**Six-axis polishing robot arm**

**Who needs it and why**
- Job shops and door, furniture and body-panel makers still sand by hand. The work is dusty and tiring, and results vary.
- They want a floor-standing six-axis arm that arrives with a sanding head fitted.

**Market**
- 400 a year, middle price class.

**Performance**
- Payload 20 kg including the tool, centred up to 100 mm in front of the flange.
- Reach 1.8 m to the wrist.
- The three main axes turn at 150°/s or more.
- Base swings ±150°, wrist bends ±120°, flange turns ±240°, all with the head on.
- Pad presses with an adjustable force of up to 80 N in any direction, and follows height errors of ±8 mm by itself.
- Returns to a taught point within 0.1 mm.
- Arm and tool weigh 320 kg at most, for upper floors.

**Safety and duty**
- With the power gone, the loaded arm stays where it is.
- If a main axis runs past its range at full speed and load, only cheap pieces that can be renewed on site may be damaged.
- Fine abrasive dust all day; none may reach gears or wiring.

**Must fit**
- Floor plate: four M16 anchors on a 290 mm square.
- Tool flange: ISO 9409-1-80-6-M8.
- Our control cabinet: 200 V servo outputs, no other drives.
- Cell supplies: 6 bar air; 24 V with IO-Link; 48 V drive for a 350 W electric orbital sander with a 150 mm pad on a 5/16-24 thread.

**Shop and suppliers**
- Own machining, sheet-metal, welding, gear-cutting, paint and assembly shops. Regular suppliers of castings, forgings, mouldings, extrusions, heat treatment, gear finishing, electronics, drives and bearings.

The designer's answer:

**What the arm has to hold**

The main static case is the arm stretched out level with 20 kg centred 100 mm beyond the flange. Link masses are estimates.

- Shoulder: 97 kg of arm at 0.85 m gives 809 Nm. The payload adds 196 N × 1.87 m = 367 Nm. Total: about 1,180 Nm.
- Elbow: 64 kg at 0.39 m gives 245 Nm, and 196 N × 1.08 m = 212 Nm. Total: about 460 Nm.
- Wrist bend: 196 N × 0.2 m = 39 Nm, plus about 2 Nm for the wrist.

**Decisions**

1. **Links.** The shoulder axis lies 150 mm ahead of the base axis. The lower arm is 790 mm long, the elbow offset 200 mm and the forearm 860 mm. Reach is 150 + 790 + √(200² + 860²) = 1,823 mm.

2. **No balancer.** A spring or gas balancer would unload the shoulder, but it adds mass and a pivot that collects dust. A 13 Nm motor through 129:1 gives 1,400 Nm after losses, which covers 1,180 Nm without one.

3. **Wrist motors in the forearm.** Placed behind the elbow, they would need concentric drive tubes through the forearm's bearing, and these would fill the 50 mm passage that the wires need. They lie across the forearm instead and drive the wrist by AT5 belts. The price is more weight on the elbow.

4. **Drives.** The motor speeds below are at rated joint speed.

| Axis | Needs | Rated / peak | Gearing | Speed | Motor |
|---|---|---|---|---|---|
| J1 | acceleration | 980 / 2,400 Nm | 121.7:1 | 195°/s | 3,950 rpm |
| J2 | 1,180 Nm | 1,400 / 3,400 Nm | 129:1 | 175°/s | 3,760 rpm |
| J3 | 460 Nm | 510 / 1,300 Nm | 121:1 | 180°/s | 3,630 rpm |
| J4 | 49 Nm | 68 / 140 Nm | 57:1 | 360°/s | 3,430 rpm |
| J5 | 49 Nm | 50 / 96 Nm | 80:1 | 360°/s | 4,800 rpm |
| J6 | tool drag | 30 / 50 Nm | 39:1 | 550°/s | 3,580 rpm |

   J1 turns about 200 kg·m² at full stretch (estimate), so its peak torque reaches 150°/s in 200 × 2.62 / 2,400 = 0.22 s. J1 to J3 use cycloidal reducers whose own bearings carry the arm. The 49 Nm comes from sanding (decision 6).

5. **A hollow J4.** Two spur stages, 14:100 and 13:104, run in oil round a spindle with a 50 mm bore. The first mesh pushes with 140 Nm / 8 / 40 mm / cos 20° = 466 N. A motor this size takes about 245 N at its shaft end, so the pinion gets its own bearing on each side of the teeth, and the motor gives it only torque.

6. **The pad has its own spring.** The arm could press by motor current alone. But if friction at the shoulder shifts by just 5% of the rated torque, that is 70 Nm, or 37 N at the pad, nearly half of the force asked. A guided air cylinder with 20 mm of travel does it instead. Its 20 mm bore at 4 bar gives 126 N, and we work it at 120 N. That loads J5 with 120 N × 0.236 m = 28 Nm, and the weight of head and wrist adds about 21 Nm (estimate). At the same 4 bar a 25 mm bore would give 196 N and 46 Nm before any weight, which is too much for J5.

7. **Iron below, aluminium above.** The base is cast iron and the turret ductile iron. From the shoulder outward, castings are A356 hardened to T6, and the long links have walls of 7 to 8 mm, because every kilogram there loads J2. The lower arm's waist is a hollow box of about 138 × 74 mm. Even the full 3,400 Nm gives about 43 MPa there (section modulus about 80 cm³).

8. **Stops that are spent.** Rigid stops would pass the blow to the castings. Each main axis has a ductile piece that bears the drive's peak torque and gives way above it.
   - J1: a 30 mm S355 pin. Peak drive force is 2,400 / 0.186 = 12.9 kN. Even at the pin's tip, that bends it to 12,900 × 67 / 2,650 = 326 MPa, just below yield.
   - J2: 6063 tubes, 24 × 3 mm. 198 mm² at about 215 MPa folds near 42 kN; the drive gives 3,400 / 0.147 = 23 kN.
   - J3: 6063 tubes, 20 × 3 mm. 160 mm² at about 215 MPa starts to fold near 34 kN and goes on at about 30 kN (estimate); the drive gives at most 10.5 kN. A brake can bite too late, so the tube takes the blow alone. About 48 kg·m² (estimate, with the motor's rotor) at 180°/s brings 240 J. At the upper end the tube holds back with 30 kN × 0.124 m = 3,720 Nm, while drive and weight push on with 1,300 + 460 Nm. The arm stops after 240 / 1,960 = 0.12 rad, which takes 15 mm of the 26 mm free there. A 1.5 mm wall folds at about 15 kN and would leave only 100 Nm to stop it. Behind the tube, 34 kN presses on the casing's shoulder with 34,000 / (36 × 9) = 105 MPa and bends the lower arm's lug to about 70 MPa; A356 in T6 yields at about 165 MPa.

9. **Wires that twist along their length.** The base harness lies in a coil and rises through J1, so 1,250 mm shares ±170°. In J4, 640 mm on the axis shares ±200°, or 313° a metre; torsion cable takes about 360°. Tool lines run outside to the forearm, then through the hollow wrist to a rotary union with slip rings. Without it, J6 would twist them by 270° each way.

**Making 400 a year**

- Large bodies: sand castings, milled; those of A356 are hardened to T6 first. This volume pays for patterns and cores, but hardly for dies.
- Gears: 16MnCr5, cut and case-hardened. Spur flanks are honed and bevel gears lapped outside.
- Spindle, shafts, flange and adapter: turned. Seats that need it are ground.
- Flat covers, panel and gaskets: laser-cut.
- Stop blocks, clamps and tool plates: milled from bar or plate.
- Bought: motors with brakes and encoders, reducers, belts, bearings, seals, air cylinder, regulator, sander and union.

**Putting it together**

1. Build turret, J1 reducer and base upside down. Wire the base while its underside is open, then turn the unit over.
2. Fit the J1 motor, J2 reducer and motor, lower arm and elbow casing.
3. On the bench, screw the spindle to the forearm, tie in the harness, build the wrist and shim the bevel gears.
4. Slide the spindle into its sleeve and preload the bearings from behind. Add the J4 gears, lid and motor.
5. Plug the harnesses together, close the covers, and fill oil and grease.
6. Set the axis zeros at the notches, then fit the adapter and mount the sanding head with four screws.

In service, the J4 motor comes off without draining the oil, and the spent stops and the wrist lead can be renewed.

**Check against the brief**

- Payload 20 kg: not yet shown, as static torque passes only narrowly by the estimated masses. J3 carries 460 of 510 Nm; J5 carries 41 of 50 Nm, but 49 Nm when the pad presses upward with the cylinder's full 120 N (about 45 Nm at the 80 N asked). Weigh elbow, forearm and head before release: 13 kg more, centred 0.39 m from the elbow axis, would use up J3's margin, and further out less would do.
- Reach: met, 1,823 mm.
- Main axes: met, 175°/s at the slowest.
- Base swing: met, ±170°. Flange turn: met, ±270°.
- Wrist bend: ±140° with a bare flange. **Missed with the head on** at some flange angles, where the head meets the forearm. The controller must limit J5 by the angle of J6. A longer adapter would clear the forearm, but J5 has only 1 Nm left to carry it: can the buyer work with less than ±120° at those angles?
- Pressing force: met. Pressing upward, about 2 kg of moving parts leaves roughly 100 N at the pad. Travel: met, ±10 mm.
- Repeatability 0.1 mm: to be tested. **Missed when J4's load reverses:** 0.08 mm of backlash in each mesh lets the pad shift by 0.3 to 0.45 mm. When J6's load reverses, its bevel gears alone allow about 0.1 mm. With the pad off the work, the head's weight presses the same tooth flanks together on every visit to a taught point. Where it hangs in balance about J4 or J6, the controller must always arrive from the same side; measure the return there too.
- Mass: met on the budget of 259 kg. A tenth more would still pass; weigh the first arm.
- Power loss: met by calculation. The brakes hold 18 × 129 = 2,320 Nm at J2 and 8 × 121 = 970 Nm at J3; those of J4 and J5 hold 86 and 120 Nm.
- Overrun: to be tested on first samples. A full forward overrun of J2 uses all its room before the lower arm reaches the base. J3's tubes take the blow without the brake, by the sum in decision 8. **Missed at J2 if its brake bites too late:** the stretched, loaded arm has at least 20 × 1.87² + 97 × 0.85² = 140 kg·m², which at 175°/s brings 650 J. The tube holds back with 42 kN × 0.147 m = 6,170 Nm, while drive and weight push on with 3,400 + 1,180 Nm. It would have to fold by 650 / 1,590 × 147 = 60 mm, but is only 50 mm long. J2's tubes need a thicker wall; work it out together with the force on the castings behind them. **Missed at J1 if its drive pushes on:** 200 kg·m² at 195°/s brings 1,160 J and the drive adds 2,400 Nm × 0.14 rad = 336 J, but the pin takes about 1,150 J in its 8°. It needs a thicker pin, and its socket and block must be checked for the higher force.
- Dust: to be tested. Lip seals, O-rings and gaskets close the gear and cable rooms. **Missed on the tool lines:** as far as the elbow they run outside in an open braid, and the hollow wrist is open behind. They need a closed jacket, and the wrist a grommet round its lead. The battery box and the conduit flanges each sit on a gasket, and so does the floor cover under the base: its recess is 6.5 mm deep, since at 6 mm the gasket would push the screw heads onto the floor. Eight screws hold that 1.5 mm sheet down every 116 mm; with four, 215 mm apart, it could gape.
- Anchors, flange, supplies and pad thread: met in their sizes. The flange's 50 mm bore is held to H7, so that other tools centre on it too.
- Price class: not costed; price the drives, castings and gears before release.

Other weak spots:
- Sag at full reach is estimated at 0.5 mm for the lower arm alone and 2.5 mm for the whole arm; measure it.
- The conduit and the wrist lead bend tighter than usual at the ends of their ranges; work out their bending life, and lengthen the loops if it is too short.
- The tool lines' slack on the floor belongs to the cell and may snag near −170°; it needs a guide there, still to be raised with the buyer.

The model below still lacks J2's thicker tubes, J1's thicker pin and the dust protection for the tool lines. I won't release it without them, nor before the buyer has answered about the wrist.

design.py (build123d, millimetres) builds the pieces and their assembly, and ends with product, the parts list, where each made piece names the folder of its shop programs. Its other words: bodies: what moves as one, the first standing still; joins: how the copies of a body hold; joints: a tree, each at 0 in the pose drawn; stops: copies that meet at the end of a range; couples: gears, screws, belts and cables; order: each copy with the way it comes from, and how far; show: about six seconds of the product at work; stands: false if it is held, hung or bolted down; mounted: what a wall, door or bench holds; yearly: how many are made in a year; spec: the ratings, loads, sizes and flows of such a product; drives: what moves each axis; tools: tool points with their payload; unit: two parts of one bought reducer or screw; harnesses: wires and cables with their ends, holds and runs, cut to length; tolerances: datums, sizes and fits that matter, by piece. Part 1 of 6:

FILE: design.py
"""Six-axis polishing robot, 20 kg payload and 1.8 m reach, with an electric sander on an air-sprung slide."""

import functools
import itertools
import math
from typing import NamedTuple

from build123d import *


# ---------------------------------------------------------------- Kinds of feature
# A feature lies on a face that looks along "way" at "level"; places on it are the two other coordinates, in x, y, z order.

WAYS = {"+X": (1, 0, 0), "-X": (-1, 0, 0), "+Y": (0, 1, 0), "-Y": (0, -1, 0), "+Z": (0, 0, 1), "-Z": (0, 0, -1)}
PITCH = {3: 0.5, 4: 0.7, 5: 0.8, 6: 1, 8: 1.25, 10: 1.5, 12: 1.75, 16: 2}  # ISO 261 coarse
CLEARANCE = {3: 3.4, 4: 4.5, 5: 5.5, 6: 6.6, 8: 9, 10: 11, 12: 13.5}  # ISO 273 medium
COUNTERBORE = {4: 8, 5: 10, 6: 11, 8: 15, 10: 18, 12: 20}  # DIN 974
CAP_HEAD = {3: (5.5, 2.5), 4: (7, 3), 5: (8.5, 4), 6: (10, 5), 8: (13, 6), 10: (16, 8), 12: (18, 10)}  # ISO 4762: head, key
CENTRE = [(0, 0)]


def sign(way):
    return 1 if way[0] == "+" else -1


def spot(way, level, at=(0, 0)):
    place = list(at[:2])
    place.insert("XYZ".index(way[1]), level)
    return Vector(*place)


def face(way, level, at=(0, 0)):
    return Plane(spot(way, level, at), (0, 1, 0) if way[1] == "X" else (1, 0, 0), WAYS[way])


def on(way, level, at=(0, 0), turn=0):
    return face(way, level, at).location * Rot(0, 0, turn)


def polar(radius, angle, about=(0, 0)):
    return about[0] + radius * math.cos(math.radians(angle)), about[1] + radius * math.sin(math.radians(angle))


def circle_of(count, d, start=0, about=(0, 0)):
    return [polar(d / 2, start + 360 * k / count, about) for k in range(count)]


def grid(firsts, seconds):
    return [(a, b) for a in firsts for b in seconds]


def oblong(a0, a1, b0, b1, r=0):
    return [(a0, b0, r), (a1, b0, r), (a1, b1, r), (a0, b1, r)]


def centred(wide, high, r=0, at=(0, 0)):
    return oblong(at[0] - wide / 2, at[0] + wide / 2, at[1] - high / 2, at[1] + high / 2, r)


def sector(inner, outer, start, end, r, about):
    """A length of a ring between two angles, with rounded corners."""
    crown = lambda radius: (*polar(radius / math.cos(math.radians(end - start) / 2), (start + end) / 2, about), 0.85 * radius)
    return [(*polar(outer, start, about), r), crown(outer), (*polar(outer, end, about), r), (*polar(inner, end, about), r), crown(inner), (*polar(inner, start, about), r)]


def moved(points, centre, turn=0):
    return [(*polar(math.hypot(*p[:2]), math.degrees(math.atan2(p[1], p[0])) + turn, centre), *p[2:]) for p in points]


def inset(outline, by):
    """An outline, drawn counter-clockwise, moved inward."""
    drawn = []
    for before, here, after in zip(outline[-1:] + outline[:-1], outline, outline[1:] + outline[:1]):
        a, b = (Vector(here[:2]) - Vector(before[:2])).normalized(), (Vector(after[:2]) - Vector(here[:2])).normalized()
        shift = Vector(-a.Y - b.Y, a.X + b.X) * (by / (1 + a.dot(b)))
        drawn.append((here[0] + shift.X, here[1] + shift.Y, here[2] and max(here[2] - math.copysign(1, a.cross(b).Z) * by, 0)))
    return drawn


class Holes(NamedTuple):
    """Drilled holes: tapped if they have a pitch, counterbored if they have a sink (diameter, depth)."""
    name: str
    way: str
    level: float
    at: list
    d: float
    depth: float
    through: bool = True
    pitch: float = 0
    sink: tuple = ()
    reamed: bool = False

    @property
    def drill(self):
        return round(self.d - 0.2 if self.reamed else self.d - self.pitch + 0.01, 1)

    @property
    def drilled(self):
        return self.depth if self.through else self.depth + 3 * self.pitch + 1.5 * self.reamed

    def threads(self):
        return [thread(False, self.d, self.pitch, spot(self.way, self.level, p), spot(self.way, self.level - sign(self.way) * self.depth, p)) for p in self.at]


class Seat(NamedTuple):
    """A round pocket from "level" in to "floor"; "cored" is the hole that is there before, "lead" the chamfer of a fit."""
    name: str
    way: str
    level: float
    floor: float
    d: float
    at: tuple = (0, 0)
    cored: float = 0
    lead: float = 0


class Facing(NamedTuple):
    """A flat face at "floor": all within the outline is cleared from "level" down; metal lies only in a band of this width."""
    name: str
    way: str
    level: float
    floor: float
    outline: list
    band: float = 0


class Screws(NamedTuple):
    """A set of ISO 4762 cap screws; "grip" is what lies between their heads and the tapped face."""
    m: int
    length: int
    grip: float
    at: list

    def about(self, centre, turn=0):
        return self._replace(at=moved(self.at, centre, turn))

    def tapped(self, name, way, level, through=0):
        depth = through or math.ceil(self.length - self.grip + 1.6 * PITCH[self.m])
        return Holes(name, way, level, self.at, self.m, depth, bool(through), PITCH[self.m])

    def clear(self, name, way, level, depth=0):
        depth = depth or self.grip
        return Holes(name, way, level, self.at, CLEARANCE[self.m], depth, sink=(COUNTERBORE[self.m], depth - self.grip) if depth > self.grip else ())


class Gear(NamedTuple):
    module: float
    teeth: int
    shift: float = 0
    backlash: float = 0.04  # off its teeth

    @property
    def pitch_d(self):
        return self.module * self.teeth

    @property
    def tip_d(self):
        return self.module * (self.teeth + 2 + 2 * self.shift)


class Key(NamedTuple):
    """DIN 6885 A parallel key, with the depth of its seat in the shaft."""
    width: float
    height: float
    length: float
    seat: float

    def top(self, shaft):
        return shaft / 2 - self.seat + self.height


class Motor(NamedTuple):
    frame: float
    flange: float
    pilot: float
    pilot_high: float
    shaft: float
    shaft_long: float
    stator_end: float
    brake_end: float
    encoder_d: float
    length: float
    screws: Screws
    key: Key
    key_z: float
    sockets: tuple  # power, encoder: distance behind the flange, and from the axis to the mouth
    o_ring: float
    cord: float


class Reducer(NamedTuple):
    flange: float
    flange_high: float
    pilot: float
    sunk: float
    nose: float
    carrier: float
    output: float
    case_screws: Screws
    carrier_screws: Screws
    o_ring: float  # on the carrier's face, inside its screws


class Ring(NamedTuple):
    """A bearing, seal or nut."""
    bore: float
    d: float
    width: float


class Socket(NamedTuple):
    """A rectangular heavy-duty socket: its place, the pitch of its screws, the length of its cut-out, its rows of six contacts and of four heavy ones."""
    at: tuple
    pitch: float
    cut: float
    rows: int
    heavy_rows: int = 0

    @property
    def screws(self):
        return Screws(4, 8, 4, grid((-16, 16), (-self.pitch / 2, self.pitch / 2)))

    @property
    def contacts(self):
        return [(across, 5 * row - 2.5 * (self.rows - 1) + 7.5 * self.heavy_rows) for row in range(self.rows) for across in range(-10, 11, 4)]

    @property
    def heavy_contacts(self):
        return [(across, 15 * row - 7.5 * (self.heavy_rows - 1) - 2.5 * self.rows) for row in range(self.heavy_rows) for across in (-10.5, -3.5, 3.5, 10.5)]


def thread(male, d, pitch, start, end):
    return {"male": male, "d": d, "pitch": pitch, "from": list(start), "to": list(end)}


def key_seat(key, shaft, middle):
    return Facing("key seat", "+X", shaft / 2, shaft / 2 - key.seat, centred(key.width, key.length, key.width / 2, (0, middle)))


def zero_mark(way, level, at, turn=0, long=16, deep=2):
    """A notch on one side of a joint. At the axis' zero it lies in one plane with its mate, and the blade of the mastering gauge enters both."""
    return Facing("zero mark", way, level, level - sign(way) * deep, moved(centred(long, MARK_WIDE, MARK_WIDE / 2), at, turn))


def tangent(radius, angle, level, hand):
    """A place on a circle round the y axis; its z runs along the circle, one way or the other."""
    return Plane(spot("+Y", level, polar(radius, angle)), WAYS["+Y"], spot("+Y", 0, polar(hand, angle + 90))).location


def stop_face(way, level, floor, about, angle, along, hand, radius):
    """The face of a lug that a crush tube meets end on: square to the tangent at this radius and angle, and this far along it."""
    return Facing("stop face", way, level, floor, moved(centred(56, 24, 11, (radius + 2, along + 12 * hand)), about, angle))


def crush_cup(tube):
    return [(0, 0), (tube.d, 0, LEAD), (tube.d, tube.width), (tube.bore, tube.width), (tube.bore, CRUSH_SCREW.grip), (0, CRUSH_SCREW.grip)]


def clip_groove(clip, start):
    return clip.bore, start - 0.05, start + clip.width + 0.05


def ring_groove(bore, middle, cord):
    """The groove round a pilot whose O-ring is squeezed by a fifth in this bore."""
    return bore - 1.6 * cord, middle - 0.7 * cord, middle + 0.7 * cord


def centres(a, b):
    return (a.pitch_d + b.pitch_d) / 2


def meshed(turn, gear, mate, toward):
    """The angle at which a mate stands that lies in the direction "toward" of a gear turned by "turn"."""
    return toward + 180 + 180 / mate.teeth - (turn - toward) * gear.teeth / mate.teeth


def pulley_radius(teeth):
    return teeth * BELT_PITCH / (2 * math.pi)


def belt_centres(belt, small, large):
    straight, step = (belt - (small + large) / 2) * BELT_PITCH / 2, pulley_radius(large - small)
    return (straight + math.sqrt(straight**2 - 2 * step**2)) / 2


# ---------------------------------------------------------------- Axes

J2_AT = (150, 525)  # ahead of J1, above the floor
ARM_LENGTH = 790
ELBOW_OFFSET = 200
FOREARM_LENGTH = 860
FLANGE_X = 100
ARM_LEAN = 48  # back from upright
FOREARM_DIP = 25.5  # below level
J1_RANGE, J2_RANGE, J3_RANGE = (-170, 170), (-100, 160), (-80, 125)

GROUND = Location()
ARM = Pos(J2_AT[0], 0, J2_AT[1]) * Rot(0, -90 - ARM_LEAN, 0)
ELBOW = Pos((ARM * Pos(ARM_LENGTH, 0, 0)).position) * Rot(0, FOREARM_DIP, 0)
FOREARM = ELBOW * Pos(FOREARM_LENGTH, 0, ELBOW_OFFSET)
WRIST = Pos(FOREARM.position)
J3_AT = (ARM_LENGTH, 0)  # on the lower arm
J4_AT = (0, ELBOW_OFFSET)  # on the elbow casing

DRAFT = 1.5
STOCK = 3  # on cast faces that are machined
FINE_PLAY, PLAY, WIDE_PLAY = 0.02, 0.04, 0.08  # off the diameter of a ground shaft, of a pilot, and of a large or pinned one
TIGHT, WIDE_TIGHT, TAPER_TIGHT = 0.01, 0.02, 0.05  # interference of a small bearing ring, a large one, and those of the taper roller bearings
LEAD = 0.5  # lead-in chamfer
MARK_WIDE = 4
KEY_ROOM = 0.3  # over a key in its hub
GASKET = 0.5
O_CORD, O_LAND = 2.5, 6.5

# ---------------------------------------------------------------- Bought units

MAIN_KEY, WRIST_KEY = Key(8, 7, 28, 4), Key(5, 5, 16, 3)
RING_KEY, WHEEL_KEY = Key(6, 6, 20, 3.5), Key(4, 4, 22, 2.5)
WAVE_KEY = Key(5, 5, 10, 3)
MAIN_MOTOR = Motor(frame=174, flange=18, pilot=114.3, pilot_high=4, shaft=28, shaft_long=40, stator_end=146, brake_end=206, encoder_d=132, length=276,
                   screws=Screws(12, 35, 18, circle_of(4, 200, 45)), key=MAIN_KEY, key_z=22, sockets=((116, 137), (236, 90)), o_ring=127.5, cord=O_CORD)
ELBOW_MOTOR = Motor(frame=130, flange=12, pilot=110, pilot_high=4, shaft=24, shaft_long=40, stator_end=125, brake_end=165, encoder_d=100, length=225,
                    screws=Screws(8, 25, 12, circle_of(4, 145, 45)), key=MAIN_KEY, key_z=22, sockets=((96, 156), (194, 120)), o_ring=120.5, cord=O_CORD)
WRIST_MOTOR = Motor(frame=60, flange=7, pilot=50, pilot_high=3, shaft=14, shaft_long=25, stator_end=76, brake_end=104, encoder_d=56, length=128,
                    screws=Screws(5, 12, 7, circle_of(4, 70, 45)), key=WRIST_KEY, key_z=15, sockets=((66, 38), (113, 38)), o_ring=55.5, cord=1.5)
SOCKET_THREAD, SOCKET_PITCH, SOCKET_LONG = 40, 1.5, 14  # M40 motor connector
PLUG_D, PLUG_REACH, PLUG_LEG = 44, 100, 62
RATING_PLATE = centred(40, 90, 2, (14, -86))

J1_MOTOR_ANGLE = 118
J1_REDUCER = Reducer(250, 22, 204, 12, 56, 160, 62, Screws(10, 40, 22, circle_of(15, 232)[1:]), Screws(12, 45, 25, circle_of(9, 122)), 100.5)
J2_REDUCER = Reducer(244, 20, 196, 62, 29, 160, 37, Screws(10, 35, 20, circle_of(16, 222, 11.25)), Screws(12, 40, 22, circle_of(12, 126)), 100.5)
J3_REDUCER = Reducer(208, 20, 160, 48, 29, 125, 37, Screws(8, 35, 20, circle_of(16, 188, 11.25)), Screws(10, 40, 22, circle_of(10, 80)), 58.5)
J2_WASHER, J3_WASHER = Ring(13, 24, 2.5), Ring(10.5, 20, 2)  # ISO 7089, 300 HV: they spread the carrier screws' load on the aluminium
MAIN_SEAL, J3_SEAL = Ring(160, 180, 10), Ring(125, 145, 10)
TUBE_SEAL = Ring(60, 80, 8)
INPUT_SLEEVE, INPUT_GEAR_D, INPUT_LONG = 48, 30, 88
INPUT_SCREW = Screws(8, 70, 52, CENTRE)
PLUG_THREAD, PLUG_PITCH, PLUG_LONG, PLUG_SPOT = 10, 1, 8, 18  # DIN 908 M10x1
SPLIT_THREAD, GLAND_PITCH = 32, 1.5  # a gland in two halves closes round a finished lead, whose small plugs pass its hole
POST_FLATS, POST_LONG = 10, 36
POST_STUD = Screws(6, 10, 0, CENTRE)

# Across the robot: the same at shoulder and elbow
CASE_Y, MOTOR_Y, ARM_Y = -92, 10, -125  # reducer's flange, motor's flange, lower arm's hubs
CARRIER_Y = CASE_Y - J2_REDUCER.output

# ---------------------------------------------------------------- Hard stops
# Each has a ductile piece that bears its drive's peak torque, gives way under a blow long before a casting does, and is then renewed.

STOP_GAP = 0.5  # degrees from the end of a range to its stop
J1_STOP_R, STOP_D, STOP_SUNK, STOP_FREE = 186, 30, 48, 67  # J1's pin bends at 30 to 45 kN and takes 1150 J in 8 degrees
STOP_PIN = [(0, -STOP_SUNK), (STOP_D - PLAY, -STOP_SUNK, 1), (STOP_D - PLAY, STOP_FREE, 1), (0, STOP_FREE)]
STOP_SCREW, STOP_SCREW_LONG, STOP_SCREW_Z = 8, 25, -31  # ISO 4026, in the pin's groove
STOP_GROOVE = (STOP_D - 3, STOP_SCREW_Z - 4.5, STOP_SCREW_Z + 4.5)
J2_CRUSH = Ring(18, 24, 50)  # folds at about 42 kN and takes 730 J in 7 degrees, but only with its drive off
J3_CRUSH = Ring(14, 20, 70)  # folds at 30 to 34 kN and takes 240 J in 7 degrees, against its drive and the arm's weight
CRUSH_SCREW, CRUSH_Y = Screws(6, 16, 4, CENTRE), -105
CRUSH_HOLES = [CRUSH_SCREW.clear("screw", "-Z", 0)]
CRUSH_THREAD = CRUSH_SCREW.tapped("crush tube screw", "+Z", 0)
J2_STOP_R, J2_STOP_ANGLE = 147, 28  # where the mouths of J2's two tubes lie, to each side of the lower arm's axis
J3_STOP_R, J3_STOP_ANGLE, J3_CRUSH_FOOT = 139, 39, 36  # J3's lower tube lies on this tangent of the elbow casing, its foot this far behind
J3_UPPER_R, J3_UPPER_ANGLE, J3_UPPER_RISE = 124, 103, 4  # its upper tube points the other way, behind the conduit, and stands clear of the rear cover

# ---------------------------------------------------------------- Base

FOOT, FOOT_HIGH, ANCHOR_PITCH, ANCHOR_HOLE = 343, 24, 290, 18
COLUMN, COLUMN_HIGH = 338, 122
COLLAR_D, COLLAR_HIGH = 326, 167
BASE_ROOM_D, BASE_ROOF, WELL_D, WELL_FLOOR = 316, 85, 302, 109
TURRET_Z = 170
CARRIER_Z = TURRET_Z - J1_REDUCER.output
BASE_PAD_Z = CARRIER_Z - J1_REDUCER.carrier_screws.grip
PANEL_X, BOX_HALF, BOX_HIGH, BOX_ROOF = -250, 124, 120, 90
PANEL_THICK, PANEL_Z = 4, 61
PANEL_OUTLINE = oblong(-118, 118, PANEL_Z - 57, PANEL_Z + 57, 6)
PANEL_WINDOW = oblong(-102, 102, PANEL_Z - 45, PANEL_Z + 45, 6)
PANEL_SCREWS = Screws(5, 12, PANEL_THICK + GASKET, grid((-110, 110), (PANEL_Z - 48, PANEL_Z, PANEL_Z + 48)))
POWER_SOCKET, SIGNAL_SOCKET = Socket((-78, PANEL_Z), 103, 82, 6, 2), Socket((-30, PANEL_Z), 70, 48, 4)  # bulkhead housings of size 16 B and 6 B
SOCKETS = [POWER_SOCKET, SIGNAL_SOCKET]
SOCKET_WIDE, SOCKET_CUT, SOCKET_DEEP = 43, 35, 16
BOARD_AT, BOARD_SIZE, BOARD_THICK, BOARD_HOLE, STANDOFF = (50, PANEL_Z), (96, 66), 1.6, 3.2, 20
BOARD_SCREWS = Screws(3, 6, BOARD_THICK, grid((-43, 43), (-28, 28)))
ENCODER_HEADERS_AT = dict(enumerate(grid((-10, 10, 30), (18, -2)), 1))
SIGNAL_HEADER_AT, BATTERY_HEADER_AT = (-39, 7), (-25, -23)
SIGNAL_NETS = ["+5V_IN", "GND", *[f"SD{axis}{line}" for axis in ENCODER_HEADERS_AT for line in "AB"], "SCREEN", "BAT_SENSE"]
CELL_D, CELL_LONG, CELL_PITCH = 26.2, 50, 28  # IEC LR14
BATTERY_SIDE, BATTERY_HIGH = 60, 54
BATTERY_SCREWS = Screws(4, 10, 4 + GASKET, grid((0,), (-36, 36)))
BATTERY_LID_SCREW = Screws(4, 12, 3, CENTRE)
BATTERY_LEAD_AT = (BOARD_AT[0] - 20, PANEL_Z)
CELLS_AT = grid(*[(-CELL_PITCH / 2, CELL_PITCH / 2)] * 2)
BATTERY_THREAD = BATTERY_LID_SCREW.tapped("lid screw", "+Z", BATTERY_HIGH)
STANDOFF_THREAD = BOARD_SCREWS._replace(at=CENTRE).tapped("board screw", "+Z", STANDOFF)
PANEL_HOLES = [PANEL_SCREWS.clear("panel screws", "+Z", PANEL_THICK), Holes("battery leads", "+Z", PANEL_THICK, [BATTERY_LEAD_AT], 10, PANEL_THICK)]
PANEL_THREADS = [screws.about(at).tapped("screws", "+Z", PANEL_THICK, PANEL_THICK)
                 for screws, at in (*[(socket.screws, socket.at) for socket in SOCKETS], (BOARD_SCREWS, BOARD_AT), (BATTERY_SCREWS, BOARD_AT))]
J1_BLOCK_AT, J1_BLOCK_Z, J1_PAD_Z = (-J1_STOP_R, 0), 113, 124  # the steel block that J1's pin strikes; the walls of its pocket take the blow
J1_BLOCK_OUTLINE, J1_BLOCK_FOOT, J1_BLOCK_HIGH, J1_NOSE = centred(32, 120, 11), 13, 29, 30
J1_BLOCK_SCREWS = Screws(8, 16, 5, grid((0,), (-42, 42)))
J1_BLOCK_CUTS = [*[Facing("foot", "+Z", J1_BLOCK_HIGH, J1_BLOCK_FOOT, centred(56, 56, 11, (0, side * (J1_NOSE / 2 + 28)))) for side in (1, -1)],
                 J1_BLOCK_SCREWS.clear("fixing screws", "+Z", J1_BLOCK_FOOT, J1_BLOCK_FOOT)]
FLOOR_COVER_D, FLOOR_COVER_THICK, FLOOR_COVER_Z = 324, 1.5, 6 + GASKET  # the screws' heads stay off the floor
FLOOR_SCREWS = Screws(4, 10, FLOOR_COVER_THICK + GASKET, circle_of(8, 304, 22.5))
BASE_POST_AT = (-50, -105)
EARTH_X, EARTH_SCREW = -204, Screws(5, 10, 1, [(84, 34)])  # on a bare lug behind the panel
BONDING_Y, BONDING_SCREW = 5 - BOX_HALF, Screws(8, 12, 0, [(-168, 104)])  # for the cell's bonding strap
J1_MARK_AT = (-240, 0)
DRAIN_AT, DRAIN_Y, DRAIN_WELL_Y, DRAIN_D = (-10, 95), 163, 40, 9  # J1's grease leaves under the reducer, through the deck
TUBE_D, TUBE_BORE, TUBE_LONG, BUSH_SUNK = 60, 52, 160, 10
TUBE_SCREWS = Screws(5, 12, 5, circle_of(4, 80, 45))
TUBE = [(TUBE_BORE, -5, 2), (94, -5, LEAD), (94, 0), (TUBE_D - PLAY, 0), (TUBE_D - PLAY, TUBE_LONG, 1), (TUBE_BORE, TUBE_LONG, 1.5)]
TUBE_RING = (TUBE_D, 12, 1.5)  # O-ring: bore, place, cord
TUBE_HOLES = [TUBE_SCREWS.clear("flange screws", "-Z", -5)]

BASE_CUTS = [
    Facing("foot", "-Z", -2 * STOCK, 0, oblong(PANEL_X - 20, FOOT / 2 + 12, -FOOT / 2 - 12, FOOT / 2 + 12, 42), 120),
    Seat("floor cover recess", "-Z", 0, FLOOR_COVER_Z, FLOOR_COVER_D + 2, cored=280),
    FLOOR_SCREWS.tapped("floor cover screws", "-Z", FLOOR_COVER_Z),
    Seat("pad under the deck", "-Z", BASE_PAD_Z - STOCK, BASE_PAD_Z, 156, cored=50),
    Seat("cable post boss", "-Z", BASE_PAD_Z - STOCK, BASE_PAD_Z, 26, BASE_POST_AT),
    Seat("lead-in for the tube's O-ring", "-Z", BASE_PAD_Z, BASE_PAD_Z + 4, TUBE_D - 1, cored=50, lead=1.5),
    TUBE_SCREWS.tapped("cable tube screws", "-Z", BASE_PAD_Z),
    POST_STUD.about(BASE_POST_AT).tapped("cable post", "-Z", BASE_PAD_Z),
    Seat("deck boss", "+Z", CARRIER_Z + 4 + STOCK, CARRIER_Z + 4, 190, cored=50),
    Seat("carrier register", "+Z", CARRIER_Z + 4, CARRIER_Z, J1_REDUCER.carrier, cored=50, lead=LEAD),
    Seat("grease sump", "+Z", CARRIER_Z, CARRIER_Z - 3, 92, cored=50),
    Seat("cable tube bore", "+Z", CARRIER_Z - 3, BASE_PAD_Z - 1, TUBE_D, cored=50, lead=LEAD),
    Holes("grease well", "+Z", CARRIER_Z - 3, [(DRAIN_AT[0], DRAIN_WELL_Y)], DRAIN_D - 1, CARRIER_Z - 1 - DRAIN_AT[1], False),
    J1_REDUCER.carrier_screws.clear("carrier screws", "+Z", CARRIER_Z),
    Holes("anchor holes for M16", "+Z", FOOT_HIGH, grid(*[(-ANCHOR_PITCH / 2, ANCHOR_PITCH / 2)] * 2), ANCHOR_HOLE, FOOT_HIGH, sink=(32, 2)),
    Facing("stop block pocket", "+Z", J1_PAD_Z, J1_BLOCK_Z, moved(inset(J1_BLOCK_OUTLINE, -0.1), J1_BLOCK_AT)),
    J1_BLOCK_SCREWS.about(J1_BLOCK_AT).tapped("stop block screws", "+Z", J1_BLOCK_Z),
    zero_mark("+Z", COLLAR_HIGH, J1_MARK_AT, long=24),
    Facing("panel face", "-X", PANEL_X - 2 * STOCK, PANEL_X, oblong(-BOX_HALF - 14, BOX_HALF + 14, -14, BOX_HIGH + 14, 34), 50),
    PANEL_SCREWS.tapped("panel screws", "-X", PANEL_X),
    Seat("earth lug", "-X", EARTH_X - STOCK, EARTH_X, 30, *EARTH_SCREW.at),
    EARTH_SCREW.tapped("earth screw", "-X", EARTH_X),
    Seat("grease outlet face", "+Y", COLUMN / 2, DRAIN_Y, PLUG_SPOT + 2, DRAIN_AT),
    Holes("grease outlet", "+Y", DRAIN_Y, [DRAIN_AT], PLUG_THREAD, PLUG_LONG + 2, False, PLUG_PITCH),
    Seat("bonding point", "-Y", -BOX_HALF, BONDING_Y, 20, *BONDING_SCREW.at),
    BONDING_SCREW.tapped("bonding screw", "-Y", BONDING_Y),
]
DRAIN = Holes("grease way", "+Y", DRAIN_Y, [DRAIN_AT], DRAIN_D, DRAIN_Y - DRAIN_WELL_Y + 1, False)

# ---------------------------------------------------------------- Turret and J1 gearing

# Tooth flanks are finished after hardening by a gear shop: spur gears honed, bevel gears lapped together. Every spur mesh has 0.08 of backlash.
# Teeth are drawn and cut at that finished size
J1_WHEEL, J1_PINION = Gear(2, 96), Gear(2, 29)
J1_MOTOR_AT = polar(centres(J1_WHEEL, J1_PINION), J1_MOTOR_ANGLE)
J1_GEAR_Z, J1_FACE, J1_MOTOR_Z, DECK_Z = 194, 18, 244, 251
J1_BEARING = Ring(80, 100, 10)
J1_BEARING_Z = J1_GEAR_Z + 24
SUN_BORE, SUN_D = 66, 84
TUBE_SEAL_Z = J1_BEARING_Z + 12.5 + TUBE_SEAL.width
J1_CARRIER_BORE = [(SUN_D, -J1_REDUCER.sunk), (SUN_D, 21), (73, 21), (73, J1_REDUCER.output)]
SUN_SCREWS = Screws(6, 20, 10, circle_of(6, 116))
SUN_THREADS = SUN_SCREWS.tapped("centre gear screws", "+Z", 0, 10)
CENTRE_SEAT = J1_BEARING.bore + WIDE_TIGHT
CENTRE_GEAR = [(J1_BEARING.bore, 0, LEAD), (J1_WHEEL.tip_d, 0), (J1_WHEEL.tip_d, J1_FACE), (86, J1_FACE), (86, 24), (CENTRE_SEAT, 24),
               (CENTRE_SEAT, 24 + J1_BEARING.width, LEAD), (SUN_BORE, 24 + J1_BEARING.width, LEAD), (SUN_BORE, 5), (J1_BEARING.bore, 5)]
CENTRE_GEAR_HOLES = [SUN_SCREWS.clear("sun screws", "+Z", J1_FACE, J1_FACE)]
J1_PINION_TEETH_Z, J1_PINION_SEAT = (26, 48), 37
J1_PINION_BLANK = [(MAIN_MOTOR.shaft, 0, LEAD), (33, 0), (48, 2), (48, J1_PINION_TEETH_Z[0]), *[(J1_PINION.tip_d, z) for z in J1_PINION_TEETH_Z],
                   (38, J1_PINION_TEETH_Z[1], LEAD), (38, J1_PINION_SEAT), (MAIN_MOTOR.shaft, J1_PINION_SEAT)]
PINION_WASHER = Ring(9, 36, 3)
PINION_SCREW = Screws(8, 20, 4, CENTRE)

HEAD_D, UPRIGHT_Y, BUTTRESS_Y = 264, -88, -108
FAR_WALL_Y, TURRET_WALL = 36, 10
DECK_OUTLINE = [(190, 0, 0), (186, -50, 70), (62, -186, 130), (-244, -186, 130), (-250, 0, 0), (-244, 186, 56), (0, 266, 40), (187, 93, 120)]
UPRIGHT_OUTLINE = [(62, 225, 6), (120, 166, 6), (210, 166, 10), (260, 285, 160), (280, 520, 8), (40, 520, 8), (46, 391, 60)]
BUTTRESS_OUTLINE = [(-60, 228, 8), (130, 228, 8), (136, 325, 30), (62, 420, 20)]
BUTTRESS_FACET = Plane((-44, -52, DECK_Z), z_dir=(-0.68, -0.69, 0.25))
MOTOR_FLANK = Plane((*polar(35, J1_MOTOR_ANGLE), 0), z_dir=(*polar(1, J1_MOTOR_ANGLE), 0))
FAR_OUTLINE = [(-58, 229, 8), (63, 227, 6), (121, 168, 6), (209, 168, 10), (259, 285, 160), (267, 385, 12), (37, 379, 12)]
CABLE_BAY = [(-35, DECK_Z - 1, 4), (234, DECK_Z - 1, 14), (250, 300, 60), (256, 374, 22), (41, 370, 22)]  # the room in the closed column
BAY_AT, BAY_COVER_Y, BAY_COVER_THICK = (110, 320), FAR_WALL_Y + 2, 4
BAY_WINDOW, BAY_COVER_OUTLINE = centred(100, 72, 30), centred(126, 98, 14)
BAY_SCREWS = Screws(5, 12, BAY_COVER_THICK + GASKET, grid((-53, 53), (-39, 39)))
BAY_GLANDS = Holes("cable glands", "+Z", BAY_COVER_THICK, grid((-24, 24), (6,)), SPLIT_THREAD, BAY_COVER_THICK, True, GLAND_PITCH)
BAY_GLAND_BORES = (13, 10)
EYEBOLTS = Screws(12, 20, 0, [(-135, -125), (92, 122)])  # threads for two DIN 580 eyebolts, which come out once the robot stands
TURRET_PORT, PORT_Y, PORT_BORE, PORT_LONG = (73, 298), GASKET - 96, 44, 20  # sunk, so that the lower arm clears its flange in an overrun
PORT_SCREWS = Screws(5, 16, 6 + GASKET, circle_of(4, 88, 45))
PORT_OUTLINE = centred(76, 76, 8)
J1_STOP_AT, J1_STOP_Z, J1_STOP_BOSS = (J1_STOP_R, 0), 195, 76
STOP_THREAD = Holes("stop pin screw", "+X", 228, [(0, J1_STOP_Z - STOP_SCREW_Z)], STOP_SCREW, 28, True, PITCH[STOP_SCREW])
J2_LUG_ENDS = [(90 - limit + hand * (STOP_GAP + J2_STOP_ANGLE)) % 360 for limit, hand in zip(J2_RANGE, (1, -1))]  # the lip under the shoulder's hub, which J2's tubes strike
J2_LUG_Y, J2_LUG_OUTLINE = -117, sector(131, 166, J2_LUG_ENDS[0] - 2.5, J2_LUG_ENDS[1] + 2.5, 5, J2_AT)
J1_PLUG_AT, J2_PLUG_AT = (-80, -45), polar(104, 90, J2_AT)  # grease in; grease out
DECK_POSTS_AT, DECK_POST_Z = [(40, 196), (-130, 196)], 245
BAY_POST_AT, BAY_POST_Y = (96, 330), -58
J1_MOTOR_SEAT = moved(centred(MAIN_MOTOR.frame + 4, MAIN_MOTOR.frame + 4, 20), J1_MOTOR_AT, J1_MOTOR_ANGLE)

TURRET_CUTS = [
    Facing("underside", "-Z", TURRET_Z - 2 * STOCK, TURRET_Z, oblong(-264, 226, -197, 266, 60)),
    Seat("reducer seat", "-Z", TURRET_Z, TURRET_Z + 16, J1_REDUCER.pilot, cored=J1_REDUCER.pilot - 2 * STOCK, lead=1),
    Seat("bearing boss", "-Z", J1_BEARING_Z - STOCK, J1_BEARING_Z, 130, cored=56),
    Seat("centre gear bearing", "-Z", J1_BEARING_Z, J1_BEARING_Z + J1_BEARING.width + 0.3, J1_BEARING.d, cored=56, lead=LEAD),
    Seat("bearing relief", "-Z", J1_BEARING_Z + J1_BEARING.width, J1_BEARING_Z + 12, 94, cored=56),
    Seat("tube seal", "-Z", J1_BEARING_Z + 12, TUBE_SEAL_Z, TUBE_SEAL.d, cored=56, lead=LEAD),
    Seat("tube hole", "-Z", J1_BEARING_Z + 20, J1_MOTOR_Z + 4, TUBE_D + 4, cored=56),
    J1_REDUCER.case_screws.about((0, 0), J1_MOTOR_ANGLE).tapped("J1 case screws", "-Z", TURRET_Z),
    Facing("room for the stop pin to bend", "-Z", TURRET_Z, J1_STOP_Z, centred(38, 88, 16, J1_STOP_AT)),
    Seat("stop socket", "-Z", J1_STOP_Z, J1_STOP_Z + STOP_SUNK, STOP_D, J1_STOP_AT, lead=1),
    Facing("flat for the stop pin's screw", "-Z", J1_STOP_Z, J1_STOP_Z - STOP_SCREW_Z + 9, oblong(STOP_THREAD.level, STOP_THREAD.level + 34, -18, 18, 11)),
    zero_mark("-Z", TURRET_Z, J1_MARK_AT, long=28),
    Facing("J1 motor face", "+Z", DECK_Z + 1, J1_MOTOR_Z, J1_MOTOR_SEAT, 70),
    Seat("J1 motor pilot", "+Z", J1_MOTOR_Z, J1_MOTOR_Z - 5, MAIN_MOTOR.pilot, J1_MOTOR_AT, 72, LEAD),
    MAIN_MOTOR.screws.about(J1_MOTOR_AT, J1_MOTOR_ANGLE).tapped("J1 motor screws", "+Z", J1_MOTOR_Z),
    *[Seat("cable post seat", "+Z", DECK_Z, DECK_POST_Z, 16, at) for at in DECK_POSTS_AT],
    POST_STUD._replace(at=DECK_POSTS_AT).tapped("cable posts", "+Z", DECK_POST_Z, 9),
    *[Seat("eyebolt seat", "+Z", DECK_Z, DECK_POST_Z, 32, at) for at in EYEBOLTS.at],
    EYEBOLTS.tapped("eyebolts", "+Z", DECK_POST_Z),
    Holes("J1 grease inlet", "+Z", DECK_Z, [J1_PLUG_AT], PLUG_THREAD, 20, True, PLUG_PITCH, (PLUG_SPOT, 4)),
    Seat("shoulder face", "-Y", CASE_Y - STOCK, CASE_Y, J2_REDUCER.flange + 22, J2_AT, J2_REDUCER.pilot - 2 * STOCK),
    Seat("J2 reducer seat", "-Y", CASE_Y, CASE_Y + 30, J2_REDUCER.pilot, J2_AT, J2_REDUCER.pilot - 2 * STOCK, 1),
    J2_REDUCER.case_screws.about(J2_AT).tapped("J2 case screws", "-Y", CASE_Y),
    *[stop_face("-Y", J2_LUG_Y, CASE_Y, J2_AT, angle, 0, hand, J2_STOP_R) for angle, hand in zip(J2_LUG_ENDS, (-1, 1))],
    zero_mark("-Y", CASE_Y, polar(HEAD_D / 2 - 3, -90, J2_AT), 90, deep=3),
    Facing("conduit flange face", "-Y", BUTTRESS_Y, PORT_Y, oblong(TURRET_PORT[0] - 42, TURRET_PORT[0] + 42, TURRET_PORT[1] - 42, TURRET_PORT[1] + 42, 11)),
    PORT_SCREWS.about(TURRET_PORT).tapped("conduit flange screws", "-Y", PORT_Y),
    Seat("J2 motor face", "+Y", MOTOR_Y + STOCK, MOTOR_Y, HEAD_D + 4, J2_AT, 70),
    Facing("bay cover face", "+Y", BAY_COVER_Y + STOCK, BAY_COVER_Y, moved(inset(BAY_COVER_OUTLINE, -3), BAY_AT), 32),
    BAY_SCREWS.about(BAY_AT).tapped("bay cover screws", "+Y", BAY_COVER_Y, BAY_COVER_Y - FAR_WALL_Y + TURRET_WALL),
    Seat("cable post boss", "+Y", BAY_POST_Y + STOCK, BAY_POST_Y, 26, BAY_POST_AT),
    POST_STUD.about(BAY_POST_AT).tapped("cable post", "+Y", BAY_POST_Y),
    Seat("J2 motor pilot", "+Y", MOTOR_Y, MOTOR_Y - 5, MAIN_MOTOR.pilot, J2_AT, 70, LEAD),
    MAIN_MOTOR.screws.about(J2_AT).tapped("J2 motor screws", "+Y", MOTOR_Y),
    Holes("J2 grease outlet", "+Y", MOTOR_Y, [J2_PLUG_AT], PLUG_THREAD, 15, True, PLUG_PITCH),
]

# ---------------------------------------------------------------- Lower arm: x from J2 to J3, z to its back

ARM_PARTING, ARM_WALL = -150, 8
ARM_ROWS = [  # x, y from, y to, z from, z to, corner radius, draft
    (20, -192, -130, -104, 96, 20, 6), (70, -196, -127, -114, 78, 22, 8), (125, -197, -122, -113, 66, 22, 10), (220, -197, -118, -105, 64, 22, 12),
    (320, -196, -118, -95, 61, 22, 12), (420, -195, -118, -83, 60, 22, 12), (520, -192, -118, -76, 62, 22, 12), (620, -186, -123, -72, 69, 20, 10),
    (700, -176, -128, -72, 75, 16, 8), (775, -168, -130, -74, 75, 12, 6)]
SHOULDER_HUB_D, SHOULDER_HUB_Y, SHOULDER_WELL = 226, -200, 170
ELBOW_HUB_D, ELBOW_HUB_Y, ELBOW_WELL = 162, -180, 128
HUB_FLOOR_Y = CARRIER_Y - J2_REDUCER.carrier_screws.grip
ARM_PAD = oblong(480, 556, -91, -70, 8)
CORE_HOLES, CORE_HOLE_D, CORE_PLUG_HIGH = [(-118, (230, -20)), (-118, (410, -12)), (-120, (570, -2))], 50, 8  # level and place
CORE_PLUG_TIGHT = 0.15
CAP_D, CAP_PORT_AT, CAP_PORT_D = 204, (30, 0), 32
CAP_SCREWS = Screws(5, 12, 3, circle_of(16, 188, 11.25))
LUG_Y, LUG_FOOT_Y = CASE_Y, -118  # three lugs on the arm's inner side: one carries J2's crush tubes, the others strike J3's
UPPER_LUG_Y = -99  # the rear cover passes over this one
UPPER_LUG_WEB = oblong(ARM_LENGTH - 142, ARM_LENGTH - 104, 40, 150)  # it joins that lug's pillar to the arm's back
LUG_TOPS = (LUG_Y, LUG_Y, UPPER_LUG_Y)
STRIKER_ANGLE = 270 + J3_RANGE[0] - STOP_GAP + J3_STOP_ANGLE
UPPER_STRIKER_ANGLE = J3_RANGE[1] + STOP_GAP + J3_UPPER_ANGLE - 90
STRIKER_FACE = J3_CRUSH_FOOT - J3_CRUSH.width
ARM_LUGS = [[(132, -18.5, 6), (173, -40, 6), (173, 40, 6), (132, 18.5, 6)],
            moved(oblong(J3_STOP_R - 17, J3_STOP_R + 15, STRIKER_FACE - 54, STRIKER_FACE + STOCK + 1, 6), J3_AT, STRIKER_ANGLE),
            moved(oblong(J3_UPPER_R - 17, J3_UPPER_R + 15, -STRIKER_FACE - STOCK - 1, 40 - STRIKER_FACE, 6), J3_AT, UPPER_STRIKER_ANGLE)]
J2_CRUSH_PLACES = [tangent(J2_STOP_R, hand * J2_STOP_ANGLE, CRUSH_Y, hand) * Pos(0, 0, -J2_CRUSH.width) for hand in (1, -1)]
CLAMP_Y = -200
CLAMPS = [((199, -19), 14), ((430, 8), 0), ((584, -15), -8)]  # place on the arm, slant
CONDUIT_D, CONDUIT_HIGH, HOSE_EYE_D, HOSE_EYE_AT = 58, 36, 11.5, 55
CLAMP_THICK, CLAMP_ENDS, CLAMP_EAR, CLAMP_CROWN = 10, (-48, 68), 12, 35
CLAMP_SCREWS = Screws(5, 60, CONDUIT_HIGH + CLAMP_EAR, [(0, -41), (0, 41)])
SADDLE_OUTLINE = [(CLAMP_ENDS[0], -CONDUIT_HIGH, 1), (-CLAMP_ENDS[0], -CONDUIT_HIGH, 1), (CLAMP_ENDS[1], -CLAMP_EAR, 6), (CLAMP_ENDS[1], 0, 1), (CLAMP_ENDS[0], 0, 1)]
BAND_OUTLINE = [(CLAMP_ENDS[0], 0, 1), (CLAMP_ENDS[1], 0, 1), (CLAMP_ENDS[1], CLAMP_EAR, 8), (CLAMP_CROWN - 1, CLAMP_EAR, 4.2), (CLAMP_CROWN - 12, CLAMP_CROWN, 34),
                (12 - CLAMP_CROWN, CLAMP_CROWN, 34), (1 - CLAMP_CROWN, CLAMP_EAR, 4.2), (CLAMP_ENDS[0], CLAMP_EAR, 2)]
SADDLE_HOLES, BAND_HOLES = ([CLAMP_SCREWS.about((0, CLAMP_THICK / 2), 90).clear("screws", way, 0, depth)] for way, depth in (("+Y", CONDUIT_HIGH), ("-Y", CLAMP_EAR)))
ARM_CLAMP_SCREWS = CLAMP_SCREWS._replace(at=[p for at, slant in CLAMPS for p in CLAMP_SCREWS.about(at, slant).at])

ARM_CUTS = [
    Seat("shoulder hub face", "+Y", LUG_FOOT_Y + STOCK, ARM_Y, J2_REDUCER.flange + 4),
    Seat("J2 carrier register", "+Y", ARM_Y, CARRIER_Y, J2_REDUCER.carrier, lead=LEAD),
    Seat("elbow hub face", "+Y", ARM_Y + STOCK, ARM_Y, ELBOW_HUB_D + 4, J3_AT),
    Seat("J3 carrier register", "+Y", ARM_Y, CARRIER_Y, J3_REDUCER.carrier, J3_AT, lead=LEAD),
    *[Facing("lug", "+Y", top + STOCK, top, inset(outline, -5)) for top, outline in zip(LUG_TOPS, ARM_LUGS)],
    *[stop_face("+Y", LUG_Y, LUG_FOOT_Y, (0, 0), hand * J2_STOP_ANGLE, -hand * J2_CRUSH.width, hand, J2_STOP_R) for hand in (1, -1)],
    stop_face("+Y", LUG_Y, LUG_FOOT_Y, J3_AT, STRIKER_ANGLE, STRIKER_FACE, 1, J3_STOP_R),
    stop_face("+Y", UPPER_LUG_Y, LUG_FOOT_Y - J3_UPPER_RISE, J3_AT, UPPER_STRIKER_ANGLE, -STRIKER_FACE, -1, J3_UPPER_R),
    *[Seat("core plug seat", "+Y", y + 2, y - ARM_WALL - 3, CORE_HOLE_D, at, CORE_HOLE_D - 10, LEAD) for y, at in CORE_HOLES],
    zero_mark("+Y", ARM_Y, (6 - SHOULDER_HUB_D / 2, 0), deep=4),
    zero_mark("+Y", ARM_Y, (ARM_LENGTH, ELBOW_HUB_D / 2 - 4), 90, deep=4),
    Seat("cap face", "-Y", SHOULDER_HUB_Y - STOCK, SHOULDER_HUB_Y, SHOULDER_HUB_D + 2, cored=SHOULDER_WELL - 4),
    Seat("J2 screw face", "-Y", HUB_FLOOR_Y - STOCK - 1, HUB_FLOOR_Y, SHOULDER_WELL - 16),
    J2_REDUCER.carrier_screws.clear("J2 carrier screws", "-Y", HUB_FLOOR_Y),
    Seat("J3 screw face", "-Y", HUB_FLOOR_Y - STOCK - 1, HUB_FLOOR_Y, ELBOW_WELL - 16, J3_AT),
    J3_REDUCER.carrier_screws.about(J3_AT).clear("J3 carrier screws", "-Y", HUB_FLOOR_Y),
    Holes("grease ports", "-Y", HUB_FLOOR_Y, [CAP_PORT_AT, J3_AT], PLUG_THREAD, CARRIER_Y - HUB_FLOOR_Y, True, PLUG_PITCH),
    CAP_SCREWS.tapped("cap screws", "-Y", SHOULDER_HUB_Y),
    *[Seat("clamp boss", "-Y", CLAMP_Y - STOCK, CLAMP_Y, 24, at) for at in ARM_CLAMP_SCREWS.at],
    ARM_CLAMP_SCREWS.tapped("clamp screws", "-Y", CLAMP_Y),
]

# ---------------------------------------------------------------- Elbow casing and J4: x along the forearm, from J3

CASING_BACK, CASING_FRONT, COLLAR_X, CASING_WALL = -95, 268, 295, 7
CASING_ROWS = [
    (-85, -88, 88, 70, 290, 34, DRAFT), (40, -88, 88, 70, 292, 34, DRAFT), (95, -88, 88, 72, 295, 42, DRAFT), (165, -90, 90, 100, 298, 76, DRAFT),
    (225, -88, 88, 109, 292, 84, DRAFT), (280, -85, 85, 115, 285, 82, DRAFT)]
RIM_OUTLINE, RIM_LONG = oblong(-96, 96, 62, 298, 42), 22
CHEEK_Y = -80
CHEEK_OUTLINE = [(-140, 54, 14), (-140, -10, 60), (-116, -104, 26), (-30, -116, 80), (60, -70, 30), (128, 44, 80), (190, 140, 14), (-84, 140, 14), (-84, 54, 5)]
CHEEK_ROOM = [(-128, 44, 10), (-128, -8, 50), (-108, -94, 18), (-30, -103, 60), (56, -88, 70), (98, -26, 70), (96, 12, 10), (146, 86, 4), (100, 63, 20), (-62, 62, 6), (-78, 44, 6)]
HUB_D = 214
CASING_PORT = (-17, 208)
RIM_POST_AT, RIM_Y = (-84, 248), RIM_OUTLINE[0][0]
GLAND_AT, GLAND_THREAD, GLAND_BORE, TOOL_GLAND_BORE = (-40, 235), 16, 8.5, 7.5
WALL_POST_AT, WALL_POST_Y, WALL_POST_LONG = (RIM_POST_AT[0], ELBOW_OFFSET), CASING_ROWS[0][2] - CASING_WALL, 75  # inside: it holds the forearm's wires on J4's axis
J3_PLUG_AT = (-92, -58)  # grease out

OIL_PLUGS_AT, SIGHT_GLASS_AT, SIGHT_THREAD, BOSS_Y = [(58, 240), (58, 122)], (58, 165), 20, 90
FILLER_AT, FILLER_Z = (160, 0), 302
OIL_WAYS, OIL_WAY_D = [(-30, 104), (-42, 263)], 24  # through the bearing wall
# The block that stops the forearm, x along its crush tube; a second one, turned half round, serves the upper end of J3
J3_STOP_TURN, J3_STOP_BACK, J3_STOP_HIGH = J3_STOP_ANGLE - 90, -52, 28
J3_STOP_OUTLINE = [(J3_STOP_BACK, 106, 2), (8, 106, 4), (8, 126, 4), (2 - J3_CRUSH_FOOT, 126, 8.5), (2 - J3_CRUSH_FOOT, 153, 2), (J3_STOP_BACK, 153, 2)]
J3_PAD_OUTLINE = [(-72, 100, 8), (12, 100, 8), (12, 128, 8), (-28, 158, 8), (-72, 158, 8)]
J3_SHOULDER_Y, J3_SHOULDER_OUTLINE = CASE_Y - 9, oblong(-70, J3_STOP_BACK + STOCK + 1, 104, 156, 5)  # it takes the blow off the block's screws
J3_STOP_SEAT = oblong(J3_STOP_BACK, 18, 92, 170, 11)
J3_STOP_SCREWS = Screws(8, 35, 20, grid((-38, -6), (116,)))
J3_UPPER_AT, J3_UPPER_TURN, J3_UPPER_Y = polar(J3_STOP_R + J3_UPPER_R, J3_UPPER_ANGLE), J3_UPPER_ANGLE + 90, CASE_Y - J3_UPPER_RISE
J3_UPPER_PAD = [(-72, 113, 5), (-38, 100, 8), *J3_PAD_OUTLINE[1:]]  # pad and shoulder keep out of the conduit flange's way
J3_UPPER_SHOULDER = oblong(-70, J3_STOP_BACK + STOCK + 1, 114, 156, 5)
J3_CRUSH_AT = (J3_STOP_R, CASE_Y - CRUSH_Y)
J3_STOP_CUTS = [J3_STOP_SCREWS.clear("fixing screws", "+Z", J3_STOP_HIGH, J3_STOP_HIGH), Seat("crush tube seat", "+X", 11 - J3_CRUSH_FOOT, -J3_CRUSH_FOOT, J3_CRUSH.d + 0.5, J3_CRUSH_AT),
                CRUSH_SCREW.about(J3_CRUSH_AT).tapped("crush tube screw", "+X", -J3_CRUSH_FOOT, -J3_STOP_BACK - J3_CRUSH_FOOT)]

RING_GEAR, LAY_PINION = Gear(1.25, 104, -0.3), Gear(1.25, 13, 0.3)
LAY_WHEEL, J4_PINION = Gear(0.8, 100, -0.3), Gear(0.8, 14, 0.3)
LAY_ANGLE, J4_MOTOR_ANGLE = -70, 185
LAY_AT = polar(centres(RING_GEAR, LAY_PINION), LAY_ANGLE, J4_AT)
J4_MOTOR_AT = polar(centres(LAY_WHEEL, J4_PINION), J4_MOTOR_ANGLE, LAY_AT)
LAND_X, LID_THICK, WALL_X = 22, 14, 80
LID_X = LAND_X - GASKET - LID_THICK
WALL_FRONT = WALL_X + 14
LID_PAD, LID_PAD_HALF = 10, 33  # under the motor
J4_MOTOR_X = LID_X - LID_PAD
LID_OUTLINE = [(-76, 96, 24), (16, 83, 100), (76, 83, 24), (76, 277, 24), (-76, 277, 24)]  # its foot rises over the J3 reducer's wall
GEAR_ROOM = [(J4_AT, RING_GEAR.tip_d + 6), (LAY_AT, LAY_WHEEL.tip_d + 5), (J4_MOTOR_AT, 42)]
LID_FOOT_AT = (-7, 93)  # the screw in a notch of the motor's pad
LID_SCREWS = Screws(6, 25, LID_THICK + GASKET, [(-63, 110), LID_FOOT_AT, (60, 97), *grid((-65, 65), (161, 239)), *grid((-35, 35), (268,))])  # they press the gasket all round
LID_DOWELS, DOWEL_D, DOWEL_LONG = [(-61, 150), (56, 256)], 6, 20  # the second is relieved along the line between them
DOWEL_LINE = math.degrees(math.atan2(LID_DOWELS[1][1] - LID_DOWELS[0][1], LID_DOWELS[1][0] - LID_DOWELS[0][0]))
J4_MOTOR_SCREWS = WRIST_MOTOR.screws._replace(length=14).about(J4_MOTOR_AT)
LAY_BEARING = Ring(10, 26, 8)  # 6000
J4_BEARING, J4_NUT, J4_SEAL = Ring(70, 100, 20), Ring(70, 92, 19), Ring(100, 120, 12)  # the cone passes the seal; 32914, GUK14
J4_BEARINGS_X = (108, 262)
RING_X, RING_FACE, RING_HUB, RING_SEAT = 60, 16, 22, 65
RING_CLIP, WHEEL_CLIP, BEVEL_CLIP = Ring(62, 74, 2.5), Ring(11.5, 16, 1), Ring(14.3, 19, 1)  # DIN 471: groove, outside, thickness
PASSAGE = 50
SPINDLE_FLANGE_D, SPINDLE_FLANGE_X, SPINDLE_END = 132, COLLAR_X + 10, COLLAR_X + 21
SPINDLE_SCREWS = Screws(8, 30, SPINDLE_END - SPINDLE_FLANGE_X, circle_of(8, 114))  # driven from behind the flange on the bench
SPINDLE_PIN_AT, SPINDLE_PIN_D, SPINDLE_PIN_LONG, SPINDLE_PIN_OUT = polar(56, 22.5), 8, 16, 6
SLEEVE_NOSE, NOSE_BORE = 110, J4_BEARING.d + 1  # the nose centres the ring gear in the wall that also holds its pinion's bearing
SLEEVE_PILOT, PILOT_PLAY = 120, 0.2  # the front pilot only seals
SLEEVE_WAIST = 114  # between nose and pilot
SLEEVE_SCREWS = Screws(8, 30, 16, circle_of(8, 148, 22.5))
CUP_SEAT, CONE_SEAT = J4_BEARING.d - TAPER_TIGHT, J4_BEARING.bore + TAPER_TIGHT
SLEEVE = [(NOSE_BORE, WALL_X, LEAD), (SLEEVE_NOSE - PLAY, WALL_X, 1.5), (SLEEVE_NOSE - PLAY, WALL_FRONT + 3), (SLEEVE_WAIST, WALL_FRONT + 7),
          (SLEEVE_WAIST, CASING_FRONT - 22), (SLEEVE_PILOT - PILOT_PLAY, CASING_FRONT - 20),
          (SLEEVE_PILOT - PILOT_PLAY, CASING_FRONT), (176, CASING_FRONT, 2), (176, COLLAR_X, 3), (J4_SEAL.d, COLLAR_X, LEAD), (J4_SEAL.d, COLLAR_X - J4_SEAL.width - 0.5),
          (CUP_SEAT, COLLAR_X - J4_SEAL.width - 0.5, LEAD), (CUP_SEAT, J4_BEARINGS_X[1]), (93, J4_BEARINGS_X[1]),
          (93, J4_BEARINGS_X[0] + J4_BEARING.width), (CUP_SEAT, J4_BEARINGS_X[0] + J4_BEARING.width), (CUP_SEAT, J4_BEARINGS_X[0]), (NOSE_BORE, J4_BEARINGS_X[0] - 2)]
SLEEVE_RING = (SLEEVE_PILOT, CASING_FRONT - 14, O_CORD)
SLEEVE_HOLES = [SLEEVE_SCREWS.clear("collar screws", "+Z", COLLAR_X, COLLAR_X - CASING_FRONT), zero_mark("+Z", COLLAR_X, (0, 80), 90, 24)]
SPINDLE_THREAD_X = (J4_BEARINGS_X[0] - J4_NUT.width - 1, J4_BEARINGS_X[0] + 2)
SPINDLE_START, SPINDLE_SHOULDER, SLIDING_SEAT = 9, J4_BEARINGS_X[1] + J4_BEARING.width, J4_BEARING.bore - 0.02  # the nut slides the rear cone up to its preload
SPINDLE = [(PASSAGE, SPINDLE_START, 2), (TUBE_SEAL.bore, SPINDLE_START, 1), (TUBE_SEAL.bore, RING_X - 8), (RING_SEAT - 0.8, RING_X - 8, 0.3), (RING_SEAT - 0.8, RING_X - 2),
           (RING_SEAT - FINE_PLAY, RING_X - 1), (RING_SEAT - FINE_PLAY, RING_X + RING_HUB), (J4_NUT.bore - 2.6, RING_X + RING_HUB), (J4_NUT.bore - 2.6, SPINDLE_THREAD_X[0] - 1.3),
           *[(J4_NUT.bore, x) for x in SPINDLE_THREAD_X], (SLIDING_SEAT, SPINDLE_THREAD_X[1] + 1), (SLIDING_SEAT, J4_BEARINGS_X[1] - 2), (CONE_SEAT, J4_BEARINGS_X[1]),
           (CONE_SEAT, SPINDLE_SHOULDER), (J4_SEAL.bore, SPINDLE_SHOULDER, 2), (J4_SEAL.bore, SPINDLE_FLANGE_X),
           (SPINDLE_FLANGE_D - WIDE_PLAY, SPINDLE_FLANGE_X, LEAD), (SPINDLE_FLANGE_D - WIDE_PLAY, SPINDLE_END, LEAD), (PASSAGE, SPINDLE_END, 2)]
SPINDLE_GROOVE = clip_groove(RING_CLIP, RING_X - RING_CLIP.width)
SPINDLE_CUTS = [SPINDLE_SCREWS.clear("forearm screws", "+Z", SPINDLE_END),
                Holes("forearm dowel", "+Z", SPINDLE_END, [SPINDLE_PIN_AT], SPINDLE_PIN_D, SPINDLE_PIN_OUT + 0.5, False, reamed=True), key_seat(RING_KEY, RING_SEAT, RING_X + RING_HUB / 2)]
SPINDLE_LINER_X = SPINDLE_START + BUSH_SUNK + 0.5
SPINDLE_LINER = Ring(PASSAGE - 4, PASSAGE - 1, SPINDLE_END - BUSH_SUNK - 0.5 - SPINDLE_LINER_X)  # between two end bushes, it keeps the wires off the steel
RING_GEAR_BLANK = [(RING_SEAT, 0, 0.3), (RING_GEAR.tip_d, 0), (RING_GEAR.tip_d, RING_FACE), (84, RING_FACE), (84, RING_HUB, LEAD), (RING_SEAT, RING_HUB, 0.3)]
WHEEL_X, WHEEL_TEETH, WHEEL_SEAT, WHEEL_HUB_D = 33, (12, 22), 12, 24
LAY_TEETH_X = (RING_X - 1, RING_X + RING_FACE + 1)
WHEEL_HUB = LAY_TEETH_X[0] - WHEEL_X
LAY_WHEEL_BLANK = [(WHEEL_SEAT, 0, 0.3), (WHEEL_HUB_D, 0, LEAD), (WHEEL_HUB_D, WHEEL_TEETH[0]), *[(LAY_WHEEL.tip_d, x) for x in WHEEL_TEETH],
                   (WHEEL_HUB_D, WHEEL_TEETH[1]), (WHEEL_HUB_D, WHEEL_HUB, LEAD), (WHEEL_SEAT, WHEEL_HUB, 0.3)]
LAY_START = LAND_X - GASKET - LAY_BEARING.width
LAY_JOURNAL, LAY_TAIL = LAY_BEARING.bore + TIGHT, LAY_BEARING.bore - FINE_PLAY  # the front bearing is pressed on at the bench; the rear one slides on last and is bonded
LAY_SHAFT = [(0, LAY_START), (LAY_TAIL, LAY_START, LEAD), (LAY_TAIL, LAY_START + LAY_BEARING.width), (WHEEL_SEAT - PLAY, LAY_START + LAY_BEARING.width, 0.3),
             (WHEEL_SEAT - PLAY, LAY_TEETH_X[0]), (LAY_PINION.tip_d, LAY_TEETH_X[0]), (LAY_PINION.tip_d, LAY_TEETH_X[1]), (13, LAY_TEETH_X[1]), (13, WALL_X),
             (LAY_JOURNAL, WALL_X), (LAY_JOURNAL, WALL_X + LAY_BEARING.width, LEAD), (0, WALL_X + LAY_BEARING.width)]
LAY_GROOVE = clip_groove(WHEEL_CLIP, WHEEL_X - WHEEL_CLIP.width)
LAY_SHAFT_CUTS = [key_seat(WHEEL_KEY, WHEEL_SEAT, WHEEL_X + WHEEL_HUB / 2)]
